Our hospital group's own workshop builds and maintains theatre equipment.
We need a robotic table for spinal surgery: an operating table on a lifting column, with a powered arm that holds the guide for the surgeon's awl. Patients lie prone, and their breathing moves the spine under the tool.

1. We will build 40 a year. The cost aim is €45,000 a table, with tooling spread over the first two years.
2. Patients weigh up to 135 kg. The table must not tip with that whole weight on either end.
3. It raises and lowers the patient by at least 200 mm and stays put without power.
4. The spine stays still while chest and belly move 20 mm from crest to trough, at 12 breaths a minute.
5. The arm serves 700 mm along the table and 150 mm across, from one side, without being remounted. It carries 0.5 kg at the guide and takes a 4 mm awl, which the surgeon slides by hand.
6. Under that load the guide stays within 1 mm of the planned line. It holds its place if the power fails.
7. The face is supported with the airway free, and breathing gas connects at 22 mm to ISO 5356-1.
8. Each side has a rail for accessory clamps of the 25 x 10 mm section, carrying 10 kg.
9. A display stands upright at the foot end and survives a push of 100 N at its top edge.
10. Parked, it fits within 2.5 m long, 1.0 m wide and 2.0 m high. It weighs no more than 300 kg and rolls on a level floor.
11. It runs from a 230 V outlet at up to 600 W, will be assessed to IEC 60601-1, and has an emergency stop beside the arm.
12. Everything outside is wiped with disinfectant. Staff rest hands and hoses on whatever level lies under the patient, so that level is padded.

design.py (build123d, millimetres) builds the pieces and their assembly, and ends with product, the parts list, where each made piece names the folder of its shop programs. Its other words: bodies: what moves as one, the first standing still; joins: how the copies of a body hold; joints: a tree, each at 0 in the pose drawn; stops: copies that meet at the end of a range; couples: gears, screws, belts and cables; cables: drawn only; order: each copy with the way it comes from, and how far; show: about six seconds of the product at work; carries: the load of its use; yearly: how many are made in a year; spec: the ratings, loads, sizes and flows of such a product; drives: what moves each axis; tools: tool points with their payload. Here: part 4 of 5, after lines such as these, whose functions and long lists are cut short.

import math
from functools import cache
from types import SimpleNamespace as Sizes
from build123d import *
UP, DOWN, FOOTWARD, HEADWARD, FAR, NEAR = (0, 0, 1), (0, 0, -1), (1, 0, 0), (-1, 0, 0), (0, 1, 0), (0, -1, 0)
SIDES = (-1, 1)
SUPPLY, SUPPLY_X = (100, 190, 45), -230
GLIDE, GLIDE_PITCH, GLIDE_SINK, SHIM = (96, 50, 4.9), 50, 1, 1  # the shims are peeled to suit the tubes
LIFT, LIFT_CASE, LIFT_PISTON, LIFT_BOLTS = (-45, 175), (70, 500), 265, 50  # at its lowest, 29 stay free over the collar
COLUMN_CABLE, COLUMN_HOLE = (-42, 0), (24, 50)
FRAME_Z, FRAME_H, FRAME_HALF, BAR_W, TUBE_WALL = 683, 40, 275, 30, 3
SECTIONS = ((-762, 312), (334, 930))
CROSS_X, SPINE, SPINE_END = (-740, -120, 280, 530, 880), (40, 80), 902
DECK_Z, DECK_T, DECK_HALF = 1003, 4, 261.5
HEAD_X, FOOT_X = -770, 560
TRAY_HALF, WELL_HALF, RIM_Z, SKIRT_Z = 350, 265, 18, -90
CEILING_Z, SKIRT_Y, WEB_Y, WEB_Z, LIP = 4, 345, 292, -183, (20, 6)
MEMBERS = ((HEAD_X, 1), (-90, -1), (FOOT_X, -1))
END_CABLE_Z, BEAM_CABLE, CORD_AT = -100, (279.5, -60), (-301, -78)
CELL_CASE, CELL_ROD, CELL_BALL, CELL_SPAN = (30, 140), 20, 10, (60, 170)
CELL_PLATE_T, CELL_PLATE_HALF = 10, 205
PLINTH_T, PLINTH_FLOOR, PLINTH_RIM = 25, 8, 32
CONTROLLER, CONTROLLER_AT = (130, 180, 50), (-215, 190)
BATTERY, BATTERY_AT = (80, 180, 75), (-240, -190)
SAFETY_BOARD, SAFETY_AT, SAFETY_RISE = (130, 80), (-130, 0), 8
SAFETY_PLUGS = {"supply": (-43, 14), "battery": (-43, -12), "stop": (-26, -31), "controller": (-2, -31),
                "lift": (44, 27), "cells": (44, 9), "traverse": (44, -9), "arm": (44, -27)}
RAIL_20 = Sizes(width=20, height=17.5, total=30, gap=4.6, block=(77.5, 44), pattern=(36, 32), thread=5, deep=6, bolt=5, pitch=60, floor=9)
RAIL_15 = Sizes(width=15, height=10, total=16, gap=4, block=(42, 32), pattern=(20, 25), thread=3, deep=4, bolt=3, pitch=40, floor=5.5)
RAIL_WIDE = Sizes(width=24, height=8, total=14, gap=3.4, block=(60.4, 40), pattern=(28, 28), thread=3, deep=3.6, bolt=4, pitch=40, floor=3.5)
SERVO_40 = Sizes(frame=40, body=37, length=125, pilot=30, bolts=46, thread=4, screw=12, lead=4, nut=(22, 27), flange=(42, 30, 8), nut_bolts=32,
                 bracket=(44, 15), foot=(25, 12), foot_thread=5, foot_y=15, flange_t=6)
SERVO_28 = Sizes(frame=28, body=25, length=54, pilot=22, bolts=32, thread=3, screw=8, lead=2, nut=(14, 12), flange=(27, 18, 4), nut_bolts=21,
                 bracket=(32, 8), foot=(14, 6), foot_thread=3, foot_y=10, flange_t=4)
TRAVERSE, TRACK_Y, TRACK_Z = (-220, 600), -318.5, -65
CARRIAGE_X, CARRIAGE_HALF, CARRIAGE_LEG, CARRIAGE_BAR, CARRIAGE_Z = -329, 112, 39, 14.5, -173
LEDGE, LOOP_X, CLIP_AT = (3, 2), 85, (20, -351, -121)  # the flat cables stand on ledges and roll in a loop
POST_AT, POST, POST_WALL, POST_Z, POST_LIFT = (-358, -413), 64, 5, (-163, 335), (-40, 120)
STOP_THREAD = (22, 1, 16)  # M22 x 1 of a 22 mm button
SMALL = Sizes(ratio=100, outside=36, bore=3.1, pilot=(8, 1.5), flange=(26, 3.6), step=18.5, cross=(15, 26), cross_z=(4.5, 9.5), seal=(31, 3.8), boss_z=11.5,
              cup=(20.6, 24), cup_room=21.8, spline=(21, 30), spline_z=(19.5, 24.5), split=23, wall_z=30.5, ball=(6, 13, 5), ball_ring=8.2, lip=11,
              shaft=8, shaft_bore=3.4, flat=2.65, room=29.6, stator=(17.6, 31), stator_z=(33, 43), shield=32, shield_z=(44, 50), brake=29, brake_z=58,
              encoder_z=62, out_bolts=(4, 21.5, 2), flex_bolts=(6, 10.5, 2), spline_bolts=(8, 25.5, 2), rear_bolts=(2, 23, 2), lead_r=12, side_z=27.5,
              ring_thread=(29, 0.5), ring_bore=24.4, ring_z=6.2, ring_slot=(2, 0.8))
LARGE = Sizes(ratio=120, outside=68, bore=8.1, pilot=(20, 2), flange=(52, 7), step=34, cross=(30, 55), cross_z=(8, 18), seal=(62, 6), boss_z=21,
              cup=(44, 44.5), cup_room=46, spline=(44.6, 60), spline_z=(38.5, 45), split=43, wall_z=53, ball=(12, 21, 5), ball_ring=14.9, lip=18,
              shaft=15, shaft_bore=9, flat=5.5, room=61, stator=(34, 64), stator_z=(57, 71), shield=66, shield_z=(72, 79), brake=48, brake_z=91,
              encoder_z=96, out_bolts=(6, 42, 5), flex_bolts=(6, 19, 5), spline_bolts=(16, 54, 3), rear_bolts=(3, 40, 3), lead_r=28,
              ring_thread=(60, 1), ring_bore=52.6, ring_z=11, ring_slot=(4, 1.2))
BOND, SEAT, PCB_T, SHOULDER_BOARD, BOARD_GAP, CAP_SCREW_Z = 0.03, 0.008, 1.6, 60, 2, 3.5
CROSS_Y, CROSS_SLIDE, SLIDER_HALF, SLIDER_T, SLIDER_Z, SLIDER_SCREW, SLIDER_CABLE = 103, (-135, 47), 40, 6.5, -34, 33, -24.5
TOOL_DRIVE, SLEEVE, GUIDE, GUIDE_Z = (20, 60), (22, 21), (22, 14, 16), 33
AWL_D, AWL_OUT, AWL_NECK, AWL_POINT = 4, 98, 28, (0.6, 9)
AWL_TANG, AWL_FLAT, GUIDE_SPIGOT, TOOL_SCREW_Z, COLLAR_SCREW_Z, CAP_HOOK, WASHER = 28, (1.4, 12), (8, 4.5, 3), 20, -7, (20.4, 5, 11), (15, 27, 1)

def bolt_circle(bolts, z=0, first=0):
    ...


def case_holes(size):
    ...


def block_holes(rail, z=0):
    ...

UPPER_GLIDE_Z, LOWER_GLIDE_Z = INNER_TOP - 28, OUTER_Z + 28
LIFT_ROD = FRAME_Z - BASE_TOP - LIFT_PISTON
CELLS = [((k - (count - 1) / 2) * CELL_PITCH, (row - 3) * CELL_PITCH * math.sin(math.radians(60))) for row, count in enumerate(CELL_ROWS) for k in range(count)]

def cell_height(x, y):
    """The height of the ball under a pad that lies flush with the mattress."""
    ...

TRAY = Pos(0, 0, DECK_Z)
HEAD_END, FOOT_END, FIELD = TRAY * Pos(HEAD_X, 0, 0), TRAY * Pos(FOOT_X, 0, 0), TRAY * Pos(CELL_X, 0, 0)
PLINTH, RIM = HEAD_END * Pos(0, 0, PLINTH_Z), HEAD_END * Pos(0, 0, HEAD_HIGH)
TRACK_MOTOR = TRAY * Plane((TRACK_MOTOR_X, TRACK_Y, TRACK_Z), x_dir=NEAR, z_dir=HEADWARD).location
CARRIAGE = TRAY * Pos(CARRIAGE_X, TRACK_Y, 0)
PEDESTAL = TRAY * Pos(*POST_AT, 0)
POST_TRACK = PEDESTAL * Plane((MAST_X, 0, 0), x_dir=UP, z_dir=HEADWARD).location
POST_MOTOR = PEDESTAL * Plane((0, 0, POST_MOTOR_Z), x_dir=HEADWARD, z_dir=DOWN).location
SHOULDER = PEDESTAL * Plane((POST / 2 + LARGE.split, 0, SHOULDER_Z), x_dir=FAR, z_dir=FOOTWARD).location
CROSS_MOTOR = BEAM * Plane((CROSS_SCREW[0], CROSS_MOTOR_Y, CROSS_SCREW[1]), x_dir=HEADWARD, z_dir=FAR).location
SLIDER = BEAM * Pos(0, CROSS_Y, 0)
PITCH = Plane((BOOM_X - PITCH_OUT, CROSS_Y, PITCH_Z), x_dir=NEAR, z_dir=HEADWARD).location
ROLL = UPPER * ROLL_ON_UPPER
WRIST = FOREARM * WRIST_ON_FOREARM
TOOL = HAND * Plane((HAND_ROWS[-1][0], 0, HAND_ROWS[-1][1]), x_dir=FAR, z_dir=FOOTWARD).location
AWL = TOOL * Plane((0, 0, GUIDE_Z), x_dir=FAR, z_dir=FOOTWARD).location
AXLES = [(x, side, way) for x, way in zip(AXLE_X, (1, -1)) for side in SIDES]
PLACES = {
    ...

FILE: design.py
    "Guide plunger": [TOOL * Pos(0, 0, GUIDE_Z + AWL_D / 2 + 7)],
    "Awl": [AWL],
    "Awl handle": [AWL * Pos(0, 0, -AWL_NECK)],
}

# Materials and finishes
S235, STAINLESS, STAINLESS_303 = "mild steel S235", "stainless steel 304", "stainless steel 303"
ALUMINIUM, EXTRUDED, SHEET_ALUMINIUM = "aluminium 6061-T6", "aluminium 6063-T6", "aluminium 5052-H32"

ACETAL, NYLON, FOAM = "acetal (POM)", "PA12", "foam"
WHITE_PAINT, GREY_PAINT, BLACK_PAINT, STEEL = "#f3f3f5 paint", "#9a9ca2 paint", "#232325 paint", "stainless steel"
WHITE, BLACK, CHARCOAL, GLASS = "#f3f3f5 plastic", "black plastic", "#2b2b2d plastic", "#0b0b0e plastic"
CYAN, GREEN, RUBBER = "#9ff0f5 plastic", "green plastic", "black rubber"  # the cyan lights glow in the room's light, without lamps

# Bought units
LIFT_UNIT = "self-locking linear actuator 24 V 100 W, 6000 N, stroke 220, with drive"
CELL_UNIT = "two-stage linear actuator 24 V 2 W, 60 N, stroke 110, self-locking, with drive and load cell"
TRACK_UNIT, POST_RAIL_UNIT, CROSS_RAIL_UNIT = "profile rail 20 x 1043 with two blocks", "wide profile rail 12 x 282 with two blocks", "profile rail 15 x 258 with one block"
TRAVERSE_UNIT = "ball screw 12x4 x 1120 on servo motor 24 V 50 W with brake, encoder and drive"
POST_UNIT = "ball screw 12x4 x 260 on servo motor 24 V 50 W with brake, encoder and drive"
CROSS_UNIT = "ball screw 8x2 x 234 on servo motor 24 V 15 W with brake, encoder and drive"
LARGE_GEAR, SMALL_GEAR = "strain wave reducer size 17, high torque, 120:1", "strain wave reducer size 8, 100:1"
LARGE_MOTOR, SMALL_MOTOR = "frameless motor 64x14, 24 V 30 W, 0.5 N m at 1.1 A", "frameless motor 31x10, 24 V 10 W, 0.05 N m"
LARGE_BRAKE, SMALL_BRAKE = "spring-applied brake 48, 24 V 6 W, 0.9 N m", "spring-applied brake 29, 24 V 2 W, 0.09 N m"
LARGE_ENCODER, SMALL_ENCODER = "two-track absolute encoder 48, 3.3 V", "multiturn absolute encoder 29, 5 V"
SHIM_UNIT = "peelable laminated shim 96x50, up to 2 thick"
TOOL_THREADS = [{"male": False, "d": 2.5, "pitch": 0.45, "from": (side * TOOL_DRIVE[0] / 2, 0, -TOOL_SCREW_Z), "to": (side * (TOOL_DRIVE[0] / 2 - 4.5), 0, -TOOL_SCREW_Z)} for side in SIDES]
TOOL_UNIT = "micro servo actuator 20x60, 24 V 5 W, 100:1, with spring-applied brake, encoder and drive"


def made(folder, material, finish, **more):
    return {"folder": folder, "material": material, "finish": finish, **more}


def bought(name, finish, grams, **more):
    return {"bought": name, "finish": finish, "grams": grams, **more}


def male(d, pitch, start, end):
    return {"male": True, "d": d, "pitch": pitch, "from": start, "to": end}


def female(d, pitch, mouths, depth):
    return [{"male": False, "d": d, "pitch": pitch, "from": (x, y, z), "to": (x, y, z + depth)} for x, y, z in mouths]


def case_threads(size):
    return female(4, 0.7, case_holes(size), 8)


def ring_threads(kit, outside):
    return [{"male": outside, "d": kit.ring_thread[0], "pitch": kit.ring_thread[1], "from": (0, 0, -kit.seal[1]), "to": (0, 0, -kit.ring_z)}]


def block_threads(rail, pitch):
    return female(rail.thread, pitch, block_holes(rail, rail.total), -rail.deep - 1)


PIECES = {
    # Base and column
    "Base plate": made("base_plate", S235, GREY_PAINT),
    "Levelling foot": bought("levelling foot M12, 50 across", STEEL, 160, threads=[male(12, 1.75, (0, 0, 16), (0, 0, 54))]),
    "Foot nut": {"bought": "ISO4035 M12"},
    "Ear": made("ear", S235, GREY_PAINT),
    "Stub pin": made("stub_pin", STAINLESS, STEEL),
    "Wheel": made("wheel", ACETAL, "#4a4c52 plastic"),
    "Roller tube": made("roller_tube", STAINLESS, STEEL),
    "Wheel screw": {"bought": "ISO7380 M4x12"},
    "Outrigger": made("outrigger", S235, GREY_PAINT),
    "Ear screw": {"bought": "ISO4762 M8x45"},
    "Inner column": made("inner_column", STAINLESS, STEEL),
    "Column grommet": bought("grommet 24 for a 5 mm wall", RUBBER, 1.5, material="rubber EPDM"),
    "Power supply": bought("medical power supply 100-240 V to 24 V 600 W", "aluminium", 1100, threads=case_threads(SUPPLY)),
    "Supply screw": {"bought": "ISO4762 M4x25"},
    "Earth screw": {"bought": "ISO4762 M5x10"},
    "Earth stud": {"bought": "ISO7380 M5x10"},
    "Earth nut": {"bought": "ISO4032 M5"},
    "Earth washer": bought("toothed lock washer DIN 6797 M5", STEEL, 0.3),
    "Earth lug": bought("ring terminal M5", "brass", 0.5),
    "Lift case": bought(LIFT_UNIT, "aluminium", 4200, threads=female(6, 1, bolt_circle((4, LIFT_BOLTS)), 14)),
    "Lift rod": bought(LIFT_UNIT, STEEL, 1100, threads=female(12, 1.75, [(0, 0, LIFT_ROD)], -22)),
    "Lift screw": {"bought": "ISO4762 M6x30"},
    "Base hood": made("base_hood", STAINLESS, "#8e9094 paint"),
    "Column hood": made("column_hood", STAINLESS, "#8e9094 paint"),
    "Hood screw": {"bought": "ISO7380 M4x10"},
    "Mains inlet": bought("IEC 60320 C14 inlet with two-pole switch and fuses, 250 V 6.3 A", BLACK, 45),
    "Inlet screw": {"bought": "ISO7380 M3x6"},
    "Column collar": made("column_collar", ALUMINIUM, "aluminium"),
    "Collar screw": {"bought": "ISO7380 M5x10"},
    "Upper shim": bought(SHIM_UNIT, STEEL, 37),
    "Upper glide": made("upper_glide", ACETAL, WHITE),
    "Upper glide screw": {"bought": "ISO10642 M5x10"},
    "Outer column": made("outer_column", STAINLESS, STEEL),
    "Lower shim": bought(SHIM_UNIT, STEEL, 37),
    "Lower glide": made("lower_glide", ACETAL, WHITE),
    "Glide insert": {"bought": "INSERT M4x4"},
    "Lower glide screw": {"bought": "ISO10642 M4x8"},
    "Narrow cladding": made("narrow_cladding", STAINLESS, STEEL),
    "Wide cladding": made("wide_cladding", STAINLESS, STEEL),
    "Column cap": made("column_cap", STAINLESS, STEEL),
    "Rod screw": {"bought": "ISO4762 M12x30"},
    # Table top
    "Spine": made("spine", S235, BLACK_PAINT),
    "Cross tube": made("cross_tube", S235, BLACK_PAINT),
    "Tube grommet": bought("grommet 24 for a 3 mm wall", RUBBER, 1.2, material="rubber EPDM"),
    "Long bar": made("long_bar", S235, BLACK_PAINT),
    "Short bar": made("short_bar", S235, BLACK_PAINT),
    "Hinge block": made("hinge_block", S235, BLACK_PAINT),
    "Body board": made("body_board", ALUMINIUM, BLACK_PAINT),
    "Leg board": made("leg_board", ALUMINIUM, BLACK_PAINT),
    "Tray post": made("tray_post", ALUMINIUM, "aluminium"),
    "Post bolt": {"bought": "ISO4762 M10x25"},
    "Body pad": made("body_pad", FOAM, "#a6a6a8 plastic"),
    "Leg pad": made("leg_pad", FOAM, "#a6a6a8 plastic"),
    "Rail spacer": made("rail_spacer", S235, BLACK_PAINT),
    "Side rail": made("side_rail", STAINLESS, "blackened steel"),
    "Side rail screw": {"bought": "ISO10642 M6x20"},
    # Tray
    "Rail beam": made("rail_beam", EXTRUDED, WHITE_PAINT),
    "Plain beam": made("plain_beam", EXTRUDED, WHITE_PAINT),
    "Cross member": made("cross_member", S235, "zinc steel"),
    "Member screw": {"bought": "ISO4762 M6x10"},
    "Cell plate": made("cell_plate", ALUMINIUM, "aluminium"),
    "Tray bolt": {"bought": "ISO4762 M10x30"},
    "Foot bolt": {"bought": "ISO4762 M10x20"},
    "Cell case": bought(CELL_UNIT, "#a8a8ac paint", 170, threads=[male(10, 1.5, (0, 0, 0), (0, 0, -CELL_PLATE_T))]),
    "Cell rod": bought(CELL_UNIT, WHITE, 70),
    "Cell pad": made("cell_pad", "TPU", CHARCOAL),
    "Deck": made("deck", ALUMINIUM, "#dcdcde paint"),
    "Deck screw": {"bought": "ISO10642 M4x10"},
    "Mattress": made("mattress", FOAM, CHARCOAL),
    "Bolster": made("bolster", FOAM, CHARCOAL),
    "Upper fairing": made("upper_fairing", NYLON, WHITE_PAINT),
    "Lower fairing": made("lower_fairing", NYLON, WHITE_PAINT),
    "Track light": bought("fluorescent acrylic strip 830", CYAN, 8),
    "Side light": bought("fluorescent acrylic strip 700", CYAN, 4),
    # Head unit
    "Head shell": made("head_shell", "PA6", WHITE_PAINT),
    "Shell insert": {"bought": "INSERT M4x5"},
    "Shell grommet": bought("grommet 24 for a 5 mm wall", RUBBER, 1.5, material="rubber EPDM"),
    "Head grommet": bought("grommet 12 for a 5 mm wall", RUBBER, 0.6, material="rubber EPDM"),
    "Clamp plate": made("clamp_plate", S235, "zinc steel"),
    "Head bolt": {"bought": "ISO4762 M6x16"},
    "Head rim": made("head_rim", "ABS", WHITE_PAINT),
    "Rim screw": {"bought": "ISO7380 M4x20"},
    "Rim display": bought("bar display module 24 V 2 W", GLASS, 60),
    "Rim keypad": bought("keypad with display 24 V 2 W", "#55585e plastic", 60),
    "Head button": bought("miniature push button 24 V, M6x0.75", "chrome", 3, threads=[male(6, 0.75, (0, 0, 0), (0, 0, -14))]),
    "Button nut": {"bought": "ISO4035 M6x0.75"},
    "Light bar": made("light_bar", "acrylic", "#ffffff plastic"),
    "Plinth": made("plinth", "ABS V0", "#b4b4b8 paint"),
    "Plinth screw": {"bought": "ISO7380 M4x30"},
    "Controller": bought("fanless control computer 24 V 30 W", "aluminium", 1400, threads=case_threads(CONTROLLER)),
    "Battery": bought("LiFePO4 back-up battery 24 V 6 Ah with charger, protection, fuse, thermistor and keyed plug", BLACK, 1700, threads=case_threads(BATTERY)),
    "Case screw": {"bought": "ISO7380 M4x14"},
    "Safety board": made("safety_board", "FR4", GREEN),
    "Board screw": {"bought": "TAPPING 2.9x9.5"},
    "Brow rest": made("brow_rest", NYLON, WHITE_PAINT),
    "Brow pad": made("brow_pad", FOAM, CHARCOAL),
    "Brow screw": {"bought": "TAPPING 4.2x16"},
    "Chin rest": made("chin_rest", NYLON, WHITE_PAINT),
    "Chin pad": made("chin_pad", FOAM, CHARCOAL),
    "Chin screw": {"bought": "TAPPING 4.2x16"},
    "Hose port": made("hose_port", "PPSU", BLACK),
    "Breathing mask": bought("anaesthesia mask with head strap, 22 mm", "clear", 50, material="silicone"),
    # Foot board and display
    "Foot board": made("foot_board", "PA6", WHITE_PAINT),
    "Foot grommet": bought("grommet 12 for a 5 mm wall", RUBBER, 0.6, material="rubber EPDM"),
    "Foot screw": {"bought": "ISO4762 M6x16"},
    "Foot trim": made("foot_trim", "ABS", WHITE),
    "Screen post": made("screen_post", ALUMINIUM, "aluminium"),
    "Screen plate": made("screen_plate", S235, "zinc steel"),
    "Screen post screw": {"bought": "ISO7380 M6x25"},
    "Screen back": made("screen_back", SHEET_ALUMINIUM, "aluminium"),
    "Screen screw": {"bought": "ISO10642 M3x10"},
    "Curved display": bought("flexible OLED display 24 V 35 W", GLASS, 1100),
    "Screen brow": made("screen_brow", "ABS", WHITE),
    "Screen cap": made("screen_cap", "ABS", WHITE),
    # Traverse
    "Track rail": bought(TRACK_UNIT, STEEL, 2300),
    "Track block": bought(TRACK_UNIT, STEEL, 300, threads=block_threads(RAIL_20, 0.8)),
    "Track screw": {"bought": "ISO4762 M5x16"},
    "Carriage": made("carriage", ALUMINIUM, "aluminium"),
    "Carriage screw": {"bought": "ISO4762 M5x20"},
    "Cable clip": bought("adhesive flat-cable clip 16", BLACK, 3),
    "Motor bracket": made("motor_bracket", ALUMINIUM, "aluminium"),
    "Tail bracket": made("tail_bracket", ALUMINIUM, "aluminium"),
    "Bracket screw": {"bought": "ISO4762 M5x20"},
    "Tail bearing outer": {"bought": "BEARING 608"},
    "Tail bearing inner": {"bought": "BEARING 608"},
    "Traverse motor": bought(TRAVERSE_UNIT, BLACK_PAINT, 650),
    "Traverse ball screw": bought(TRAVERSE_UNIT, STEEL, 1000),
    "Traverse nut": bought(TRAVERSE_UNIT, STEEL, 110),
    "Servo screw": {"bought": "ISO4762 M4x16"},
    "Nut screw": {"bought": "ISO4762 M4x16"},
    # Pedestal and post
    "Mast": made("mast", ALUMINIUM, "aluminium"),
    "Mast screw": {"bought": "ISO4762 M6x30"},
    "Mast dowel": {"bought": "ISO2338 8x24"},
    "Sole plate": made("sole_plate", ALUMINIUM, "aluminium"),
    "Sole screw": {"bought": "ISO4762 M6x20"},
    "Post rail": bought(POST_RAIL_UNIT, STEEL, 420),
    "Post block": bought(POST_RAIL_UNIT, STEEL, 103, threads=block_threads(RAIL_WIDE, 0.5)),
    "Post rail screw": {"bought": "ISO4762 M4x10"},
    "Post": made("post", EXTRUDED, WHITE_PAINT),
    "Post grommet": bought("grommet 14 for a 5 mm wall", RUBBER, 0.7, material="rubber EPDM"),
    "Post block screw": {"bought": "ISO4762 M3x8"},
    "Motor mount": made("motor_mount", ALUMINIUM, "aluminium"),
    "Mount screw": {"bought": "ISO10642 M4x12"},
    "Post motor": bought(POST_UNIT, BLACK_PAINT, 650),
    "Post ball screw": bought(POST_UNIT, STEEL, 290),
    "Post nut": bought(POST_UNIT, STEEL, 110),
    "Nut stand": made("nut_stand", ALUMINIUM, "aluminium"),
    "Stand screw": {"bought": "ISO4762 M4x20"},
    "Pedestal shell": made("pedestal_shell", NYLON, WHITE_PAINT),
    "Shell screw": {"bought": "ISO4762 M4x12"},
    "Pedestal door": made("pedestal_door", NYLON, WHITE_PAINT),
    "Key switch": bought("miniature enable switch 24 V, M6x0.75", "#85878c plastic", 4, threads=[male(6, 0.75, (0, 0, -2), (0, 0, -16))]),
    "Switch nut": {"bought": "ISO4035 M6x0.75"},
    "Foot cheek": made("foot_cheek", NYLON, "#c9c9cc paint"),
    "Head cheek": made("head_cheek", NYLON, "#c9c9cc paint"),
    "Pedestal cowl": made("pedestal_cowl", NYLON, WHITE_PAINT),
    "Stay screw": {"bought": "ISO4762 M4x12"},
    "Touch screen": bought("oval touch screen 24 V 3 W", GLASS, 140),
    "Stop tube": made("stop_tube", ALUMINIUM, BLACK_PAINT),
    "Stop button": bought("emergency stop button 22 mm, 24 V 2 A, normally closed", "chrome", 50, threads=[male(*STOP_THREAD[:2], (0, 0, 0), (0, 0, -14))]),
    # Shoulder
    "Shoulder housing": made("shoulder_housing", ALUMINIUM, WHITE_PAINT),
    "Spigot screw": {"bought": "ISO10642 M5x12"},
    "Large gear housing": made("large_gear_housing", ALUMINIUM, "aluminium", threads=ring_threads(LARGE, False)),
    "Large cross outer": bought("crossed-roller bearing 30x55x10", STEEL, 75),
    "Large cross inner": bought("crossed-roller bearing 30x55x10", STEEL, 45),
    "Large pressing ring": made("large_pressing_ring", STAINLESS_303, STEEL, threads=ring_threads(LARGE, True)),
    "Large seal": bought("lip seal 52x62x5", RUBBER, 5, material="rubber NBR"),
    "Large hub": made("large_hub", STAINLESS_303, STEEL),
    "Large flexspline": bought(LARGE_GEAR, STEEL, 35),
    "Large flex screw": {"bought": "ISO4762 M5x12"},
    "Large circular spline": bought(LARGE_GEAR, STEEL, 60),
    "Large wave generator": bought(LARGE_GEAR, STEEL, 50),
    "Large spline screw": {"bought": "ISO4762 M3x20"},
    "Large bearing outer": {"bought": "BEARING 6801"},
    "Large bearing inner": {"bought": "BEARING 6801"},
    "Large shaft": made("large_shaft", STAINLESS_303, STEEL),
    "Large rotor": bought(LARGE_MOTOR, "blackened steel", 60),
    "Large stator": bought(LARGE_MOTOR, "copper", 190),
    "Large shield": made("large_shield", ALUMINIUM, "aluminium"),
    "Large lead bush": bought("nylon bush 3.6x4.1x7", WHITE, 0.03, material="PA12"),
    "Large brake": bought(LARGE_BRAKE, "blackened steel", 110),
    "Large brake disc": bought(LARGE_BRAKE, STEEL, 12),
    "Large encoder": bought(LARGE_ENCODER, BLACK, 12),
    "Large encoder ring": bought(LARGE_ENCODER, STEEL, 8),
    "Wire tube": made("wire_tube", STAINLESS, STEEL),
    "Output ring": bought(LARGE_ENCODER, STEEL, 6),
    "Board spacer": bought("nylon spacer 3.2x6x2", WHITE, 0.05),
    "Shoulder board": made("shoulder_board", "FR4", GREEN),
    "Large rear screw": {"bought": "ISO4762 M3x25"},
    "Shoulder cap": made("shoulder_cap", NYLON, WHITE_PAINT),
    "Shoulder cap screw": {"bought": "ISO4026 M3x10"},
    "Shoulder light": bought("fluorescent acrylic ring 58", CYAN, 1),
    # Boom and beam
    "Boom": made("boom", ALUMINIUM, WHITE_PAINT),
    "Boom screw": {"bought": "ISO7380 M5x14"},
    "Boom cover": made("boom_cover", SHEET_ALUMINIUM, WHITE_PAINT),
    "Boom cover screw": {"bought": "ISO7380 M3x6"},
    "Boom cap": made("boom_cap", NYLON, WHITE_PAINT),
    "Boom cap screw": {"bought": "ISO10642 M3x12"},
    "Beam": made("beam", ALUMINIUM, WHITE_PAINT),
    "Tongue screw": {"bought": "ISO7380 M6x40"},
    "Beam light": bought("fluorescent acrylic strip 228", CYAN, 2),
    "Dome collar": made("dome_collar", ALUMINIUM, WHITE_PAINT),
    "Dome screw": {"bought": "ISO4762 M4x20"},
    "Tracker": bought("electromagnetic tracking sensor 24 V 2 W", BLACK, 60, threads=[male(10, 1.5, (0, 0, 0), (0, 0, -10))]),
    "Dome": made("dome", NYLON, WHITE),
    "Dome lock screw": {"bought": "ISO4026 M3x12"},
    "Cross rail": bought(CROSS_RAIL_UNIT, STEEL, 270),
    "Cross block": bought(CROSS_RAIL_UNIT, STEEL, 60, threads=block_threads(RAIL_15, 0.5)),
    "Cross rail screw": {"bought": "ISO4762 M3x10"},
    "Cross bracket": made("cross_bracket", ALUMINIUM, "aluminium"),
    "Cross bracket screw": {"bought": "ISO4762 M3x10"},
    "Cross motor": bought(CROSS_UNIT, BLACK_PAINT, 140),
    "Cross ball screw": bought(CROSS_UNIT, STEEL, 100),
    "Cross nut": bought(CROSS_UNIT, STEEL, 22),
    "Cross motor screw": {"bought": "ISO4762 M3x10"},
    "Cross nut screw": {"bought": "ISO4762 M3x10"},
    "Slider": made("slider", ALUMINIUM, "aluminium"),
    "Slider screw": {"bought": "ISO4762 M3x10"},
    "Beam cover": made("beam_cover", "ABS", WHITE_PAINT),
    "Beam cover screw": {"bought": "ISO4762 M3x16"},
    # Small arm
    "Arm block": made("arm_block", NYLON, WHITE_PAINT),
    "Block trim": made("block_trim", STAINLESS, "chrome"),
    "Arm block screw": {"bought": "ISO7380 M4x30"},
    "Small gear housing": made("small_gear_housing", ALUMINIUM, "aluminium", threads=ring_threads(SMALL, False)),
    "Small cross outer": bought("crossed-roller bearing 15x26x5", STEEL, 9),
    "Small cross inner": bought("crossed-roller bearing 15x26x5", STEEL, 4),
    "Small pressing ring": made("small_pressing_ring", STAINLESS_303, STEEL, threads=ring_threads(SMALL, True)),
    "Small seal": bought("lip seal 26x31x3", RUBBER, 1, material="rubber NBR"),
    "Small hub": made("small_hub", STAINLESS_303, STEEL),
    "Small flexspline": bought(SMALL_GEAR, STEEL, 6),
    "Small flex screw": {"bought": "ISO4762 M2x6"},
    "Small circular spline": bought(SMALL_GEAR, STEEL, 13),
    "Small wave generator": bought(SMALL_GEAR, STEEL, 7),
    "Motor housing": made("motor_housing", ALUMINIUM, "aluminium"),
    "Small spline screw": {"bought": "ISO4762 M2x16"},
    "Small bearing outer": {"bought": "BEARING 686"},
    "Small bearing inner": {"bought": "BEARING 686"},
    "Small shaft": made("small_shaft", STAINLESS_303, STEEL),
    "Small rotor": bought(SMALL_MOTOR, "blackened steel", 10),
    "Small stator": bought(SMALL_MOTOR, "copper", 28),
    "Small shield": made("small_shield", ALUMINIUM, "aluminium"),
    "Small lead bush": bought("nylon bush 2.6x3.1x6", WHITE, 0.02, material="PA12"),
    "Small brake": bought(SMALL_BRAKE, "blackened steel", 26),
    "Small brake disc": bought(SMALL_BRAKE, STEEL, 4),
    "Small encoder": bought(SMALL_ENCODER, BLACK, 4),
    "Small encoder ring": bought(SMALL_ENCODER, STEEL, 2),
    "Miniature drive": bought("miniature servo drive 24 V 2 A with CAN and brake output", GREEN, 6),
    "Small rear screw": {"bought": "ISO4762 M2x18"},
    "Wire sleeve": bought("nylon sleeve 2.6x3x63.5", WHITE, 0.1, material="PA12"),
    "Seat screw": {"bought": "ISO10642 M3x8"},
    "Upper arm": made("upper_arm", NYLON, WHITE_PAINT),
    "Link washer": made("link_washer", STAINLESS, STEEL),
    "Link screw": {"bought": "ISO4762 M2x8"},
    "Pitch cap": made("pitch_cap", NYLON, WHITE_PAINT),
    "Pitch light": bought("fluorescent acrylic ring 41", CYAN, 1),
    "Roll collar": made("roll_collar", ALUMINIUM, "chrome"),
    "Roll collar screw": {"bought": "ISO4762 M2x10"},
    "Forearm": made("forearm", NYLON, WHITE_PAINT),
    "Forearm screw": {"bought": "ISO7380 M3x8"},
    "Hand": made("hand", NYLON, WHITE_PAINT),
    "Wrist cap": made("wrist_cap", NYLON, WHITE_PAINT),
    "Wrist light": bought("fluorescent acrylic disc 12", CYAN, 1),
    "Tool drive case": bought(TOOL_UNIT, BLACK_PAINT, 75, threads=TOOL_THREADS),
    "Tool drive screw": {"bought": "ISO7380 M2.5x6"},
    "Tool drive output": bought(TOOL_UNIT, STEEL, 10),
    "Tool sleeve": made("tool_sleeve", "aluminium 7075-T6", "chrome"),
    "Sleeve screw": {"bought": "ISO4026 M3x8"},
    "Tool light": bought("fluorescent acrylic ring 19", CYAN, 1),
    "Tool guide": made("tool_guide", STAINLESS_303, STEEL),
    "Guide screw": {"bought": "ISO4026 M3x4"},
    "Guide plunger": bought("spring plunger screw M3x7 with ball, 5 to 9 N", STEEL, 0.3, threads=[male(3, 0.5, (0, 0, 0), (0, 0, -6.6))]),
    "Awl": made("awl", "stainless steel 420", STEEL),
    "Awl handle": made("awl_handle", NYLON, "#1c86e0 paint"),
}


def every(*pieces):
    return [f"{piece}-{k + 1}" for piece in pieces for k in range(len(PLACES[piece]))]


def share(n, of, *pieces):
    """The n-th of so many equal shares of each piece's copies."""
    return [copy for piece in pieces for k, copy in enumerate(every(piece)) if k * of // len(PLACES[piece]) == n]


def place_of(copy):
    piece, _, number = copy.rpartition("-")
    return PLACES[piece][int(number) - 1]


def axis_of(frame, sign=1):
    return tuple(round(sign * v, 6) + 0 for v in Plane(frame).z_dir)


def point(frame, *at):
    return tuple(round(v, 3) for v in (frame * Pos(*at)).position)


# A cartridge's parts, by what they move with
STANDS = ("gear housing", "cross outer", "pressing ring", "seal", "circular spline", "spline screw", "bearing outer", "stator", "shield", "lead bush", "brake", "encoder", "rear screw")
SPINS = ("shaft", "rotor", "wave generator", "bearing inner", "brake disc", "encoder ring")
TURNS = ("hub", "cross inner", "flexspline", "flex screw")
CARTRIDGES = {"shoulder": ("Large", 0, 1), "pitch": ("Small", 0, 3), "roll": ("Small", 1, 3), "wrist": ("Small", 2, 3)}
CELL_NUMBERS = range(1, len(CELLS) + 1)


def parts(joint, *kinds):
    size, n, of = CARTRIDGES[joint]
    return share(n, of, *(f"{size} {kind}" for kind in kinds))


def case_of(joint):
    n = CARTRIDGES[joint][1]
    return parts(joint, *STANDS) + share(n, 3, "Motor housing", "Miniature drive", "Seat screw")


BODIES = {
    "base": every("Base plate"),
    **{f"roller {n + 1}": share(n, 2, "Wheel", "Roller tube", "Wheel screw") for n in range(2)},
    "table": every(
        "Lift rod", "Outer column", "Lower shim", "Lower glide", "Glide insert", "Lower glide screw", "Narrow cladding", "Wide cladding", "Column cap", "Rod screw", "Spine", "Cross tube", "Tube grommet",
        "Long bar", "Short bar", "Hinge block", "Body board", "Leg board", "Tray post", "Post bolt", "Body pad", "Leg pad", "Rail spacer", "Side rail", "Side rail screw", "Rail beam",
        "Plain beam", "Cross member", "Member screw", "Cell plate", "Tray bolt", "Foot bolt", "Cell case", "Deck", "Deck screw", "Mattress", "Bolster", "Upper fairing",
        "Lower fairing", "Track light", "Side light", "Head shell", "Clamp plate", "Head bolt", "Head rim", "Rim screw", "Rim display", "Rim keypad", "Head button", "Light bar",
        "Shell insert", "Shell grommet", "Head grommet", "Button nut", "Foot grommet", "Screen plate",
        "Plinth", "Plinth screw", "Controller", "Battery", "Case screw", "Safety board", "Board screw", "Brow rest", "Brow pad", "Brow screw", "Chin rest", "Chin pad",
        "Chin screw", "Hose port", "Breathing mask", "Foot board", "Foot screw", "Foot trim", "Screen post", "Screen post screw", "Screen back", "Screen screw",
        "Curved display", "Screen brow", "Screen cap", "Track rail", "Track screw", "Motor bracket", "Tail bracket", "Bracket screw", "Tail bearing outer", "Traverse motor",
    ) + share(0, 2, "Servo screw") + share(1, 2, "Earth screw") + share(3, 4, "Earth washer", "Earth lug"),
    **{f"cell {n}": [f"Cell rod-{n}", f"Cell pad-{n}"] for n in CELL_NUMBERS},
    "traverse screw": every("Traverse ball screw", "Tail bearing inner"),
    "carriage": every(
        "Track block", "Carriage", "Carriage screw", "Traverse nut", "Nut screw", "Mast", "Mast screw", "Mast dowel", "Sole plate", "Sole screw", "Post rail", "Post rail screw", "Post nut",
        "Nut stand", "Stand screw", "Pedestal shell", "Shell screw", "Pedestal door", "Key switch", "Foot cheek", "Head cheek", "Pedestal cowl", "Stay screw", "Touch screen",
        "Stop tube", "Stop button", "Switch nut", "Cable clip",
    ),
    "post": every("Post", "Post grommet", "Post block", "Post block screw", "Motor mount", "Mount screw", "Post motor", "Shoulder housing", "Spigot screw", "Board spacer", "Shoulder board")
    + every("Shoulder cap", "Shoulder cap screw", "Shoulder light") + share(1, 2, "Servo screw") + parts("shoulder", *STANDS),
    "post screw": every("Post ball screw"),
    "boom": every(
        "Boom", "Wire tube", "Output ring", "Boom screw", "Boom cover", "Boom cover screw", "Boom cap", "Boom cap screw", "Beam", "Tongue screw", "Beam light", "Dome collar", "Dome screw",
        "Tracker", "Dome", "Dome lock screw", "Cross rail", "Cross rail screw", "Cross bracket", "Cross bracket screw", "Cross motor", "Cross motor screw", "Beam cover", "Beam cover screw",
    ) + parts("shoulder", *TURNS),
    "cross screw": every("Cross ball screw"),
    "slider": every("Slider", "Cross block", "Slider screw", "Cross nut", "Cross nut screw", "Arm block", "Block trim", "Arm block screw") + case_of("pitch"),
    "upper arm": every("Upper arm", "Pitch cap", "Pitch light") + share(0, 2, "Link washer", "Link screw") + share(0, 3, "Wire sleeve") + parts("pitch", *TURNS) + case_of("roll"),
    "forearm": every("Forearm", "Roll collar", "Roll collar screw", "Forearm screw") + share(1, 3, "Wire sleeve") + parts("roll", *TURNS) + case_of("wrist"),
    "hand": every("Hand", "Wrist cap", "Wrist light", "Tool drive case", "Tool drive screw") + share(1, 2, "Link washer", "Link screw") + share(2, 3, "Wire sleeve") + parts("wrist", *TURNS),
    "tool": every("Tool drive output", "Tool sleeve", "Sleeve screw", "Tool light", "Tool guide", "Guide screw", "Guide plunger"),
    "awl": every("Awl", "Awl handle"),
    **{f"{joint} rotor": parts(joint, *SPINS) for joint in CARTRIDGES},
}


def joined(how, copies, to):
    """Each copy to one other, or to its share of several."""
    return [[copy, to[k * len(to) // len(copies)], how] for k, copy in enumerate(copies)]


def fixed(how, to, *pieces):
    return [join for piece in pieces for join in joined(how, every(piece), every(to))]


def cartridge_joins(joint):
    """The glue is retaining compound; every thread in a cartridge takes threadlocker."""
    housing = every("Shoulder housing") if joint == "shoulder" else share(CARTRIDGES[joint][1], 3, "Motor housing")
    shaft, (front, rear) = parts(joint, "shaft"), parts(joint, "bearing outer")
    return [
        *joined("glue", parts(joint, "cross outer"), parts(joint, "gear housing")),
        *joined("press", parts(joint, "seal"), parts(joint, "gear housing")),
        *joined("press", parts(joint, "cross inner"), parts(joint, "hub")),
        *joined("press", parts(joint, "bearing inner"), shaft),
        *joined("glue", parts(joint, "rotor", "wave generator", "brake disc", "encoder ring"), shaft),
        *joined("glue", parts(joint, "stator", "shield"), housing),
        *joined("press", [front], housing),
        *joined("glue", [rear], parts(joint, "shield")),
        *joined("glue", parts(joint, "lead bush"), parts(joint, "shield")),
    ]


JOINS = [
    # TIG and MIG fillet welds, with 309L filler where stainless meets mild steel
    *fixed("weld", "Base plate", "Inner column"),
    *fixed("weld", "Outer column", "Column cap", "Spine"),
    *[[tube, spine, "weld"] for tube in every("Cross tube") for spine in every("Spine")],
    *[[tube, bar, "weld"] for tube, x in zip(every("Cross tube"), CROSS_X) for bar in every("Long bar" if x < SECTIONS[0][1] else "Short bar")],
    *fixed("weld", "Long bar", "Hinge block"),
    *joined("weld", every("Rail spacer"), ["Short bar-1", "Long bar-2"]),
    *fixed("weld", "Ear", "Stub pin"),  # from outside, in the pin's chamfer, and dressed flush
    *fixed("press", "Lower glide", "Glide insert"),  # knurled and set hot
    *fixed("press", "Head shell", "Shell insert"),  # knurled and set hot
    *fixed("press", "Carriage", "Mast dowel"),
    *joined("press", every("Motor housing"), every("Arm block", "Upper arm", "Forearm")),
    *fixed("press", "Forearm", "Roll collar"),
    *fixed("press", "Hand", "Tool drive case"),
    ["Breathing mask-1", "Hose port-1", "press"],  # pushed on the cone by hand
    *fixed("snap", "Cell rod", "Cell pad"),  # a pad tilts on its ball under the patient
    *fixed("snap", "Pedestal shell", "Pedestal door"),
    *fixed("snap", "Upper arm", "Pitch cap"),
    *fixed("snap", "Hand", "Wrist cap"),
    *fixed("snap", "Head shell", "Shell grommet", "Head grommet"),
    *fixed("snap", "Foot board", "Foot grommet"),
    *fixed("snap", "Post", "Post grommet"),
    *fixed("snap", "Inner column", "Column grommet"),
    *joined("snap", every("Tube grommet"), every("Cross tube")[:2]),
    *fixed("rests", "Deck", "Mattress", "Bolster"),
    *fixed("glue", "Traverse ball screw", "Tail bearing inner"),  # retaining compound
    # Bonded with tape, silicone or epoxy, so that no gap takes dirt
    *fixed("glue", "Outer column", "Narrow cladding", "Wide cladding"),
    *fixed("glue", "Body board", "Body pad"),
    *fixed("glue", "Leg board", "Leg pad"),
    *fixed("glue", "Carriage", "Cable clip"),
    *fixed("glue", "Head shell", "Upper fairing", "Lower fairing", "Light bar", "Hose port"),
    *fixed("glue", "Rail beam", "Track light"),
    *fixed("glue", "Plain beam", "Side light"),
    *fixed("glue", "Head rim", "Rim display", "Rim keypad"),
    *fixed("glue", "Brow rest", "Brow pad"),
    *fixed("glue", "Chin rest", "Chin pad"),
    *fixed("glue", "Foot board", "Foot trim"),
    *fixed("glue", "Screen back", "Curved display", "Screen brow"),
    *fixed("glue", "Screen brow", "Screen cap"),
    *fixed("glue", "Pedestal shell", "Foot cheek", "Head cheek"),
    *fixed("glue", "Pedestal cowl", "Touch screen", "Stop tube"),
    *fixed("glue", "Shoulder cap", "Shoulder light"),
    *fixed("glue", "Large hub", "Wire tube"),
    *fixed("glue", "Wire tube", "Output ring"),
    *fixed("glue", "Small hub", "Wire sleeve"),
    *fixed("glue", "Beam", "Beam light"),
    *fixed("glue", "Pitch cap", "Pitch light"),
    *fixed("glue", "Wrist cap", "Wrist light"),
    *fixed("glue", "Tool sleeve", "Tool light"),
    *fixed("glue", "Awl", "Awl handle"),
    *[join for joint in CARTRIDGES for join in cartridge_joins(joint)],
]


def hinge(name, on, moves, frame, span=None, depth=0):
    return {"name": name, "type": "hinge", "on": on, "moves": moves, "at": point(frame, 0, 0, depth), "axis": axis_of(frame), **({"range": span} if span else {})}


def slide(name, on, moves, frame, axis, span):
    return {"name": name, "type": "slide", "on": on, "moves": moves, "at": point(frame, 0, 0, 0), "axis": axis, "range": span}


def cell_range(n):
    return tuple(end - cell_height(*CELLS[n - 1]) for end in CELL_SPAN)


ARM_JOINTS = {  # joint: on, moves, frame, range, depth of the output bearing
    "shoulder": ("post", "boom", SHOULDER, (-15, 60), -sum(LARGE.cross_z) / 2),
    "pitch": ("slider", "upper arm", PITCH, (-110, 6), -sum(SMALL.cross_z) / 2),
    "roll": ("upper arm", "forearm", ROLL, (-170, 170), -sum(SMALL.cross_z) / 2),
    "wrist": ("forearm", "hand", WRIST, (-8, 170), -sum(SMALL.cross_z) / 2),
}
SCREW_AXES = {  # joint: body of the motor, frame, servo, pieces' first word, sense
    "traverse": ("table", TRACK_MOTOR, SERVO_40, "Traverse", 1),
    "post": ("post", POST_MOTOR, SERVO_40, "Post", -1),
    "cross": ("boom", CROSS_MOTOR, SERVO_28, "Cross", -1),
}
AWL_TRAVEL = (-AWL_OUT - GUIDE[0] / 2, AWL_NECK - GUIDE[0] / 2)

JOINTS = [
    *[hinge(f"roller {n + 1}", "base", f"roller {n + 1}", at) for n, at in enumerate(PLACES["Roller tube"])],
    slide("lift", "base", "table", Pos(0, 0, (UPPER_GLIDE_Z + LOWER_GLIDE_Z) / 2), UP, LIFT),
    slide("traverse", "table", "carriage", CARRIAGE, FOOTWARD, TRAVERSE),
    slide("post", "carriage", "post", POST_TRACK, UP, POST_LIFT),
    hinge("shoulder", *ARM_JOINTS["shoulder"]),
    slide("cross", "boom", "slider", SLIDER, FAR, CROSS_SLIDE),
    *[hinge(joint, *ARM_JOINTS[joint]) for joint in ("pitch", "roll", "wrist")],
    hinge("tool roll", "hand", "tool", TOOL, (-170, 170), -7),
    {**slide("awl", "tool", "awl", AWL, axis_of(AWL), AWL_TRAVEL), "comes_out": True, "holds_by": ["Guide plunger-1", "Awl-1"]},  # the hand turns it too
    *[hinge(f"{joint} rotor", on, f"{joint} rotor", frame, depth=-45) for joint, (on, _, frame, *_) in ARM_JOINTS.items()],
    *[hinge(f"{joint} screw", on, f"{joint} screw", frame, depth=-5) for joint, (on, frame, *_) in SCREW_AXES.items()],
    *[slide(f"cell {n}", "table", f"cell {n}", PLACES["Cell case"][n - 1], UP, cell_range(n)) for n in CELL_NUMBERS],
]

STOPS = [
    *[{"joint": "lift", "at": at, "between": ["Lift rod-1", "Lift case-1"]} for at in LIFT],
    {"joint": "traverse", "at": TRAVERSE[0], "between": ["Track block-1", "Tail bracket-1"]},
    {"joint": "traverse", "at": TRAVERSE[1], "between": ["Track block-2", "Motor bracket-1"]},
    {"joint": "post", "at": POST_LIFT[0], "between": ["Post-1", "Sole plate-1"]},
    {"joint": "post", "at": POST_LIFT[1], "between": ["Post ball screw-1", "Post nut-1"]},
    *[{"joint": "cross", "at": at, "between": ["Slider-1", end]} for at, end in zip(CROSS_SLIDE, ("Boom-1", "Beam-1"))],
    {"joint": "awl", "at": AWL_TRAVEL[1], "between": ["Awl handle-1", "Tool guide-1"]},
    *[{"joint": f"cell {n}", "at": at, "between": [f"Cell rod-{n}", f"Cell case-{n}"]} for n in CELL_NUMBERS for at in cell_range(n)],
]

COUPLES = [
    *[{"follows": f"{joint} rotor", "drive": joint, "ratio": -(LARGE if joint == "shoulder" else SMALL).ratio, "between": parts(joint, "wave generator", "flexspline"), "unit": True} for joint in CARTRIDGES],
    *[{"follows": f"{joint} screw", "drive": joint, "ratio": sense * 360 / servo.lead, "between": [f"{word} ball screw-1", f"{word} nut-1"], "unit": True}
      for joint, (_, _, servo, word, sense) in SCREW_AXES.items()],
]


def drive(joint, by, rated, peak, speed, brake=True):
    return {"joint": joint, "by": by, "rated": rated, "peak": peak, "speed": speed, "brake": brake}


DRIVES = [
    drive("lift", every("Lift case", "Lift rod"), 6000, 8000, 8),  # lift and cells have no brake, but lock themselves
    drive("traverse", every("Traverse motor", "Traverse ball screw"), 220, 660, 60),  # 0.16 N m on a lead of 4
    drive("post", every("Post motor", "Post ball screw"), 220, 660, 50),
    drive("shoulder", parts("shoulder", "stator", "rotor"), 45, 70, 20),  # 0.5 N m at 120:1 and 75%; the reducer bears 51 on average, 70 at most
    drive("cross", every("Cross motor", "Cross ball screw"), 120, 300, 40),
    *[drive(joint, parts(joint, "stator", "rotor"), 3.2, 4.8, 90) for joint in ("pitch", "roll", "wrist")],  # 0.05 N m at 100:1 and 65%; the reducer bears 3.3 and 4.8
    drive("tool roll", every("Tool drive case", "Tool drive output"), 0.6, 1.4, 180),
    *[drive(f"cell {n}", [f"Cell case-{n}", f"Cell rod-{n}"], 60, 120, 15) for n in CELL_NUMBERS],
]


# Order of assembly


def put(copies, way=UP, travel=50):
    return [{"put": every(copies) if isinstance(copies, str) else copies, "from": way, "travel": travel}]


def own_way(copies, travel=40, sign=1):
    """Each copy comes along its own z, as a screw does."""
    ways = {}
    for copy in every(copies) if isinstance(copies, str) else copies:
        ways.setdefault(axis_of(place_of(copy), sign), []).append(copy)
    return [step for way, alike in ways.items() for step in put(alike, way, travel)]


def along(copies, *path):
    return [{"put": copies, "path": path}]


def from_above(copies, travel, *aside):
    """A screw is lowered into the tray, and then goes in along its own z."""
    return [step for copy in copies for step in along([copy], scaled(axis_of(place_of(copy)), travel), *aside, scaled(UP, 320))]


def group(name, first, steps):
    return [{"group": name, "steps": [{"put": first}, *steps]}]


def scaled(way, length):
    return tuple(v * length for v in way)


def in_turn(way, *sets):
    """A cartridge's parts, one set after another along its axis."""
    return [step for copies in sets for step in put(copies, way, 110)]


def motor_group(joint, housing, front, back):
    """Pressed while the housing is open at both ends: a sleeve backs the front bearing's inner ring, then an anvil the shaft's nose."""
    front_bearing, rear_bearing = map(list, zip(parts(joint, "bearing outer"), parts(joint, "bearing inner")))
    return group(f"{joint} motor", housing, in_turn(back, front_bearing, parts(joint, "shaft"), parts(joint, "rotor"), rear_bearing) + in_turn(front, parts(joint, "wave generator")))


def cartridge_steps(joint):
    """From the output backward; the gear housing comes first, and the motor brings the wave generator into the flexspline."""
    frame, n = ARM_JOINTS[joint][2], CARTRIDGES[joint][1]
    front, back = axis_of(frame), axis_of(frame, -1)
    housing, *board = map(every, ("Shoulder housing", "Wire tube", "Output ring", "Board spacer", "Shoulder board")) if joint == "shoulder" else (share(n, 3, "Motor housing"), share(n, 3, "Miniature drive"))
    ahead = [parts(joint, "cross outer", "cross inner"), parts(joint, "pressing ring"), parts(joint, "seal"), parts(joint, "hub")]
    gear = [parts(joint, "flexspline"), parts(joint, "flex screw"), parts(joint, "circular spline")]
    behind = [[f"@{joint} motor"], parts(joint, "spline screw"), parts(joint, "stator"), parts(joint, "shield"), parts(joint, "lead bush"),
              parts(joint, "brake", "brake disc"), parts(joint, "encoder", "encoder ring"), *board, parts(joint, "rear screw")]
    return in_turn(front, *ahead) + in_turn(back, *gear) + motor_group(joint, housing, front, back) + in_turn(back, *behind)


def seated_cartridge(joint):
    """Builds a small cartridge aside, presses it into its link and screws it there."""
    n, front = CARTRIDGES[joint][1], axis_of(ARM_JOINTS[joint][2])
    return (group(f"{joint} cartridge", parts(joint, "gear housing"), cartridge_steps(joint) + put(share(n, 3, "Wire sleeve"), front, 70)) + put([f"@{joint} cartridge"], front, 90)
            + own_way(share(n, 3, "Seat screw")))


def on_motor(bracket, frame, screws):
    """A slotted bracket goes over the ball screw, and then onto the motor's pilot."""
    return along(every(bracket), scaled(axis_of(frame), 4), scaled(tuple(Plane(frame).y_dir), 70)) + own_way(screws, 140)


def drive_unit(word):
    return every(f"{word} motor", f"{word} ball screw", f"{word} nut")


def rail_steps(word, screw, rail, travel, shifts):
    """A rail comes with its blocks; these are pushed aside for the screws that they cover."""
    blocks = every(f"{word} block")
    covered = [copy for copy in every(screw) if any((place_of(copy).position - place_of(block).position).length < rail.block[0] / 2 + rail.bolt for block in blocks)]
    return [*own_way(every(f"{word} rail") + blocks, travel), *own_way([copy for copy in every(screw) if copy not in covered], travel),
            *[{**step, "aside": dict(zip(blocks, shifts))} for step in own_way(covered, travel)]]


def earthed(n, fastener):
    return own_way([f"Earth washer-{n}"]) + own_way([f"Earth lug-{n}"]) + own_way([fastener])


def hood_steps(n):
    return own_way([f"Earth stud-{n}"]) + earthed(n + 1, f"Earth nut-{n}")


def lower_glide_steps(n):
    """Shim and glide go up between the tubes from below."""
    shim, glide = share(n, 4, "Lower shim"), share(n, 4, "Lower glide")
    path = scaled(DOWN, GLIDE[1] + 8), scaled(axis_of(place_of(glide[0])), -60)
    return along(shim, *path) + group(f"glide {n + 1}", glide, own_way(share(n, 4, "Glide insert"))) + along([f"@glide {n + 1}"], *path)

BASE_STEPS = [
    {"put": every("Base plate")},
    *put("Inner column"), *own_way("Column grommet"),
    *[step for n in range(2) for step in group(f"roller {n + 1}", share(n, 2, "Roller tube"), own_way(share(n, 2, "Wheel", "Wheel screw"))) + put([f"@roller {n + 1}"], UP, 100)],
    *[step for n, (_, side, _) in enumerate(AXLES) for step in group(f"ear {n + 1}", share(n, 4, "Ear"), own_way(share(n, 4, "Stub pin"))) + put([f"@ear {n + 1}"], (0, side, 0))],
    *put(["Outrigger-1"], NEAR), *put(["Outrigger-2"], FAR), *own_way("Ear screw", 50), *put("Levelling foot", DOWN), *put("Foot nut"),
    *put("Power supply"), *own_way("Supply screw"), *earthed(1, "Earth screw-1"),
    *put(every("Lift case", "Lift rod"), UP, 600), *own_way("Lift screw"),
    *group("base hood", every("Base hood"), own_way("Mains inlet") + own_way("Inlet screw") + hood_steps(1)), *put(["@base hood"], UP, 150),
    *group("column hood", every("Column hood"), put("Column collar") + own_way("Collar screw") + hood_steps(2)), *put(["@column hood"], UP, 680),
    *own_way("Hood screw"), *own_way("Upper shim"), *own_way("Upper glide"), *own_way("Upper glide screw"),
]

TABLE_STEPS = [
    *group("table frame", every("Outer column"), [
        *put("Column cap"), *put(["Spine-1"], NEAR), *put(["Spine-2"], FAR), *put("Cross tube"), *put(["Long bar-1", "Short bar-1"], NEAR), *put(["Long bar-2", "Short bar-2"], FAR),
        *put("Hinge block", DOWN), *own_way("Rail spacer")]),
    *put(["@table frame"], UP, 460), *own_way("Tube grommet", 10),
    *[step for n in range(4) for step in lower_glide_steps(n)],
    *own_way("Lower glide screw"), *own_way("Narrow cladding", 20), *own_way("Wide cladding", 20), *own_way("Rod screw"), *earthed(4, "Earth screw-2"),
    *put(every("Body board", "Leg board")), *put("Tray post"), *own_way("Post bolt", 70), *put(every("Body pad", "Leg pad"), UP, 140),
    *own_way("Side rail"), *own_way("Side rail screw", 50),
]

TRAY_STEPS = [
    *group("tray", every("Cell plate"), [
        *put(["Cross member-1"], HEADWARD, 70), *put(["Cross member-2"], FOOTWARD, 70), *put("Plain beam", FAR), *put(["Cross member-3"], NEAR), *put("Rail beam", NEAR),
        *[step for n, (_, way) in enumerate(MEMBERS) for step in from_above(share(n, 3, "Member screw"), 30, scaled(FOOTWARD, 60 * way))],
        *own_way("Track light"), *own_way("Side light"),
        *rail_steps("Track", "Track screw", RAIL_20, 200, (scaled(HEADWARD, 70), scaled(FOOTWARD, 70))),
        *group("carriage", drive_unit("Traverse"), [
            *on_motor("Motor bracket", TRACK_MOTOR, share(0, 2, "Servo screw")), *put("Carriage", HEADWARD, 500), *own_way(share(0, 2, "Nut screw")),
            *own_way("Mast dowel"), *put("Mast", NEAR), *own_way("Mast screw", 70), *put("Cable clip", NEAR)]),
        *put(["@carriage"], DOWN, 300), *own_way("Carriage screw", 170),
        *group("tail", every("Tail bracket"), put(every("Tail bearing outer", "Tail bearing inner"), HEADWARD)), *along(["@tail"], scaled(HEADWARD, 45), scaled(DOWN, 200)),
        *own_way("Bracket screw", 200)]),
    *put(["@tray"], UP, 300), *own_way("Tray bolt", 180), *own_way("Foot bolt", 180),
    *group("head unit", every("Head shell"), [
        *own_way("Shell insert"), *own_way(every("Shell grommet", "Head grommet")), *own_way("Hose port"), *put("Head rim"), *own_way("Rim screw"), *put(every("Rim display", "Rim keypad")),
        *own_way("Head button"), *along(every("Button nut"), scaled(FAR, 14), (-45, 25, 0), scaled(DOWN, 480)), *put("Light bar", HEADWARD),
        *put("Brow rest", UP, 170), *own_way("Brow screw", 360), *put("Brow pad", UP, 90)]),
    *put(["@head unit"], HEADWARD), *along(share(0, 2, "Clamp plate"), scaled(HEADWARD, 40), scaled(DOWN, 330)), *from_above(every("Head bolt"), 70),
    *group("plinth", every("Plinth"), [*put(every("Controller", "Battery", "Safety board")), *own_way("Case screw"), *own_way("Board screw")]),
    *put(["@plinth"], DOWN, 120), *own_way("Plinth screw", 50),
    *group("foot board", every("Foot board"), [
        *own_way("Foot grommet"), *put("Foot trim"), *along(every("Screen plate"), scaled(HEADWARD, 40), scaled(DOWN, 125), scaled(HEADWARD, 200), scaled(UP, 330)),
        *put("Screen post", FOOTWARD), *own_way("Screen post screw")]),
    *put(["@foot board"], FOOTWARD, 450),
    *[step for copy, way in zip(share(1, 2, "Clamp plate"), (FAR, NEAR)) for step in along([copy], scaled(FOOTWARD, 120), scaled(way, 100), scaled(UP, 300))],
    *from_above(every("Foot screw"), 70),
    *put(every("Cell case", "Cell rod"), UP, 200), *put("Cell pad"),
    *group("deck", every("Deck"), [*put("Chin rest"), *own_way("Chin screw"), *put("Chin pad", UP, 60)]), *put(["@deck"], UP, 200), *own_way("Deck screw"),
    *put("Mattress", UP, 200), *put("Bolster"), *put("Breathing mask", UP, 200), *put("Upper fairing"), *put("Lower fairing", DOWN),
    *put("Screen back", HEADWARD), *own_way("Screen screw"), *put("Curved display", HEADWARD, 160),
    *put("Screen brow"), *put("Screen cap"),
]

POST_STEPS = [
    *put("Sole plate", DOWN), *own_way("Sole screw"), *rail_steps("Post", "Post rail screw", RAIL_WIDE, 100, [scaled(UP, POST_LIFT[1])] * 2),
    *put("Post", HEADWARD, 100), *own_way("Post block screw", 80), *own_way("Post grommet"),
    *group("post drive", drive_unit("Post"), [
        *on_motor("Motor mount", POST_MOTOR, share(1, 2, "Servo screw")), *put("Nut stand", DOWN, 170), *own_way(share(1, 2, "Nut screw"))]),
    *put(["@post drive"], UP, 560), *own_way("Stand screw"), *own_way("Mount screw"),
    *group("pedestal", every("Pedestal shell"), [*own_way("Key switch"), *own_way("Switch nut"), *put("Foot cheek", FOOTWARD), *put("Head cheek", HEADWARD)]),
    *put(["@pedestal"], DOWN, 300), *own_way("Shell screw"), *own_way(share(0, 2, "Stay screw")), *put("Pedestal door", NEAR),
    *group("cowl", every("Pedestal cowl"), [*own_way("Touch screen"), *put("Stop tube", UP, 130), *own_way("Stop button", 50)]), *put(["@cowl"], UP, 420), *own_way(share(1, 2, "Stay screw")),
    *group("shoulder", parts("shoulder", "gear housing"), [*cartridge_steps("shoulder"), *own_way("Shoulder cap"), *own_way("Shoulder cap screw"), *own_way("Shoulder light")]),
    *put(["@shoulder"], UP, 60), *own_way("Spigot screw"),
    *put("Boom", FOOTWARD, 60), *own_way("Boom screw"), *own_way("Boom cover"), *own_way("Boom cover screw"), *own_way("Boom cap"), *own_way("Boom cap screw"),
]

ARM_STEPS = [
    *group("beam", every("Beam"), [
        *put("Beam light"), *put("Dome collar"), *own_way("Dome screw"), *put("Tracker"), *put("Dome", UP, 80), *own_way("Dome lock screw"),
        *rail_steps("Cross", "Cross rail screw", RAIL_15, 50, [scaled(FAR, RAIL_15.pitch)]),
        *group("cross drive", drive_unit("Cross"), [*on_motor("Cross bracket", CROSS_MOTOR, "Cross motor screw"), *put("Slider", FAR, 150), *own_way("Cross nut screw")]),
        *put(["@cross drive"], DOWN), *own_way("Cross bracket screw"), *own_way("Slider screw", 50)]),
    *put(["@beam"], UP, 80), *own_way("Tongue screw", 45), *put("Beam cover", DOWN), *own_way("Beam cover screw"),
    *group("arm block", every("Arm block"), seated_cartridge("pitch")), *put(["@arm block"], DOWN), *put("Block trim", DOWN), *own_way("Arm block screw"),
    *group("upper arm", every("Upper arm"), seated_cartridge("roll")), *put(["@upper arm"], axis_of(PITCH), 60), *own_way(["Link washer-1"]), *own_way(share(0, 2, "Link screw")),
    *own_way("Pitch cap"), *own_way("Pitch light"), *own_way("Roll collar"), *own_way("Roll collar screw"),
    *group("forearm", every("Forearm"), seated_cartridge("wrist")), *put(["@forearm"], axis_of(ROLL), 40), *own_way("Forearm screw"),
    *group("hand", every("Hand"), [
        *own_way(every("Tool drive case", "Tool drive output"), 75), *own_way("Tool drive screw"), *own_way("Tool sleeve"), *own_way("Sleeve screw"), *own_way("Tool light"),
        *own_way("Tool guide"), *own_way("Guide screw")]),
    *put(["@hand"], axis_of(WRIST), 60), *own_way(["Link washer-2"]), *own_way(share(1, 2, "Link screw")), *own_way("Wrist cap"), *own_way("Wrist light"),
    *group("awl", every("Awl"), own_way("Awl handle", sign=-1)), *put(["@awl"], axis_of(AWL, -1), AWL_OUT + 15), *own_way("Guide plunger"),
]

# Cables

SAFETY = PLINTH * Pos(*SAFETY_AT, PLINTH_FLOOR + SAFETY_RISE + PCB_T)
SHOULDER_TOP = PLACES["Shoulder board"][0] * Pos(0, 0, PCB_T)
COMPUTER, TOUCH_BACK = PLACES["Controller"][0] * Pos(0, 0, CONTROLLER[2]), PLACES["Touch screen"][0] * Pos(0, 0, -9)
WORLD, GREY_LEAD, PHASES = Pos(), "#77797e plastic", ("red plastic", "yellow plastic", "blue plastic")


def straightened(path):
    """A long run stays straight: it bends only near its ends."""
    lengths, more = [math.inf, *((b - a).length for (_, a), (_, b) in zip(path, path[1:])), math.inf], path[:1]
    for k, ((body, start), (other, end)) in enumerate(zip(path, path[1:])):
        before, length, after = lengths[k : k + 3]
        shares = [before / length] * (3 * before < length) + [1 - after / length] * (3 * after < length)
        more += [(body, start + (end - start) * at) for at in shares if body == other] + [(other, end)]
    return more


def cable(d, finish, *legs):
    """Each leg is a body, a frame, and points in that frame; the cable bends evenly through them."""
    path = straightened([(body, Vector(point(frame, *at))) for body, frame, *points in legs for at in points])
    runs = [end - start for (_, start), (_, end) in zip(path, path[1:])]
    ways = [runs[0], *(a / a.length**2 + b / b.length**2 for a, b in zip(runs, runs[1:])), runs[-1]]
    return {"d": d, "finish": finish, "through": [[body, [round(v, 2) for v in at], [round(v, 3) for v in way.normalized()]] for (body, at), way in zip(path, ways)]}


def coil(radius, span, turns, first=0):
    """Points on a helix about z, a quarter turn apart."""
    return [(radius * math.cos(a), radius * math.sin(a), span[0] + (span[1] - span[0]) * k / (4 * turns))
            for k in range(round(4 * turns) + 1) for a in [math.radians(first + 90 * k)]]


def plug(name, rise=45, across=0):
    return ("table", SAFETY * Pos(across, 0), (*SAFETY_PLUGS[name], 0), (*SAFETY_PLUGS[name], rise))


def through_shell(y, z):
    return ("table", HEAD_END, (-22, y, z), (8, y, z))


def coiled(first):
    """A coiled cord round the lift actuator, whose turns all stretch alike"""
    return [("table", WORLD, *coil(41, (630, 480), 1.5, first)), ("base", WORLD, *coil(41, (400, 230), 2, first + 270))]


def down_the_column(y, first):
    """From the head unit through the cross tubes, and down the column."""
    z = FRAME_Z + FRAME_H / 2
    return [through_shell(y, z - DECK_Z),
            ("table", WORLD, *[(x + side * FRAME_H / 2, y, z) for x in CROSS_X[:2] for side in SIDES], (-62, y, z), (COLUMN_CABLE[0], 2 * y, FRAME_Z - 4)), *coiled(first)]


def along_the_track(z, across, up):
    """A lane of the flat cable, from the head unit along the web, round the loop and back along the skirt, through the clip and into the pedestal.
    The loop rolls at half the carriage's speed"""
    leg, low, web, skirt = CARRIAGE_X - CARRIAGE_LEG, z - 42, -WEB_Y - 1.6, 1.6 - SKIRT_Y
    bend = [(LOOP_X - 40, 0), (LOOP_X - 23, 1), (LOOP_X - 7, 8)]
    return [through_shell(CORD_AT[0] + across, CORD_AT[1] + up), ("table", TRAY, (HEAD_X + 48, web, z), *[(x, web - y, z) for x, y in bend], (LOOP_X, TRACK_Y, z)),
            ("carriage", TRAY, *[(x, skirt + y, z) for x, y in bend[::-1]], (leg + 5, skirt, z), (leg - 8, skirt + 0.8, z), (leg - 22, skirt + 8, z), (leg - z - 111, skirt + 11, SKIRT_Z - 8),
             (leg - 16, skirt + 2, low + 4), (leg + 8, CLIP_AT[1], low), (leg + 34, CLIP_AT[1], low)),
            ("carriage", PEDESTAL, (41, 52, low), (38, 41, low + 25), (0, 41, low + 50), (-42, 38, low + 60))]
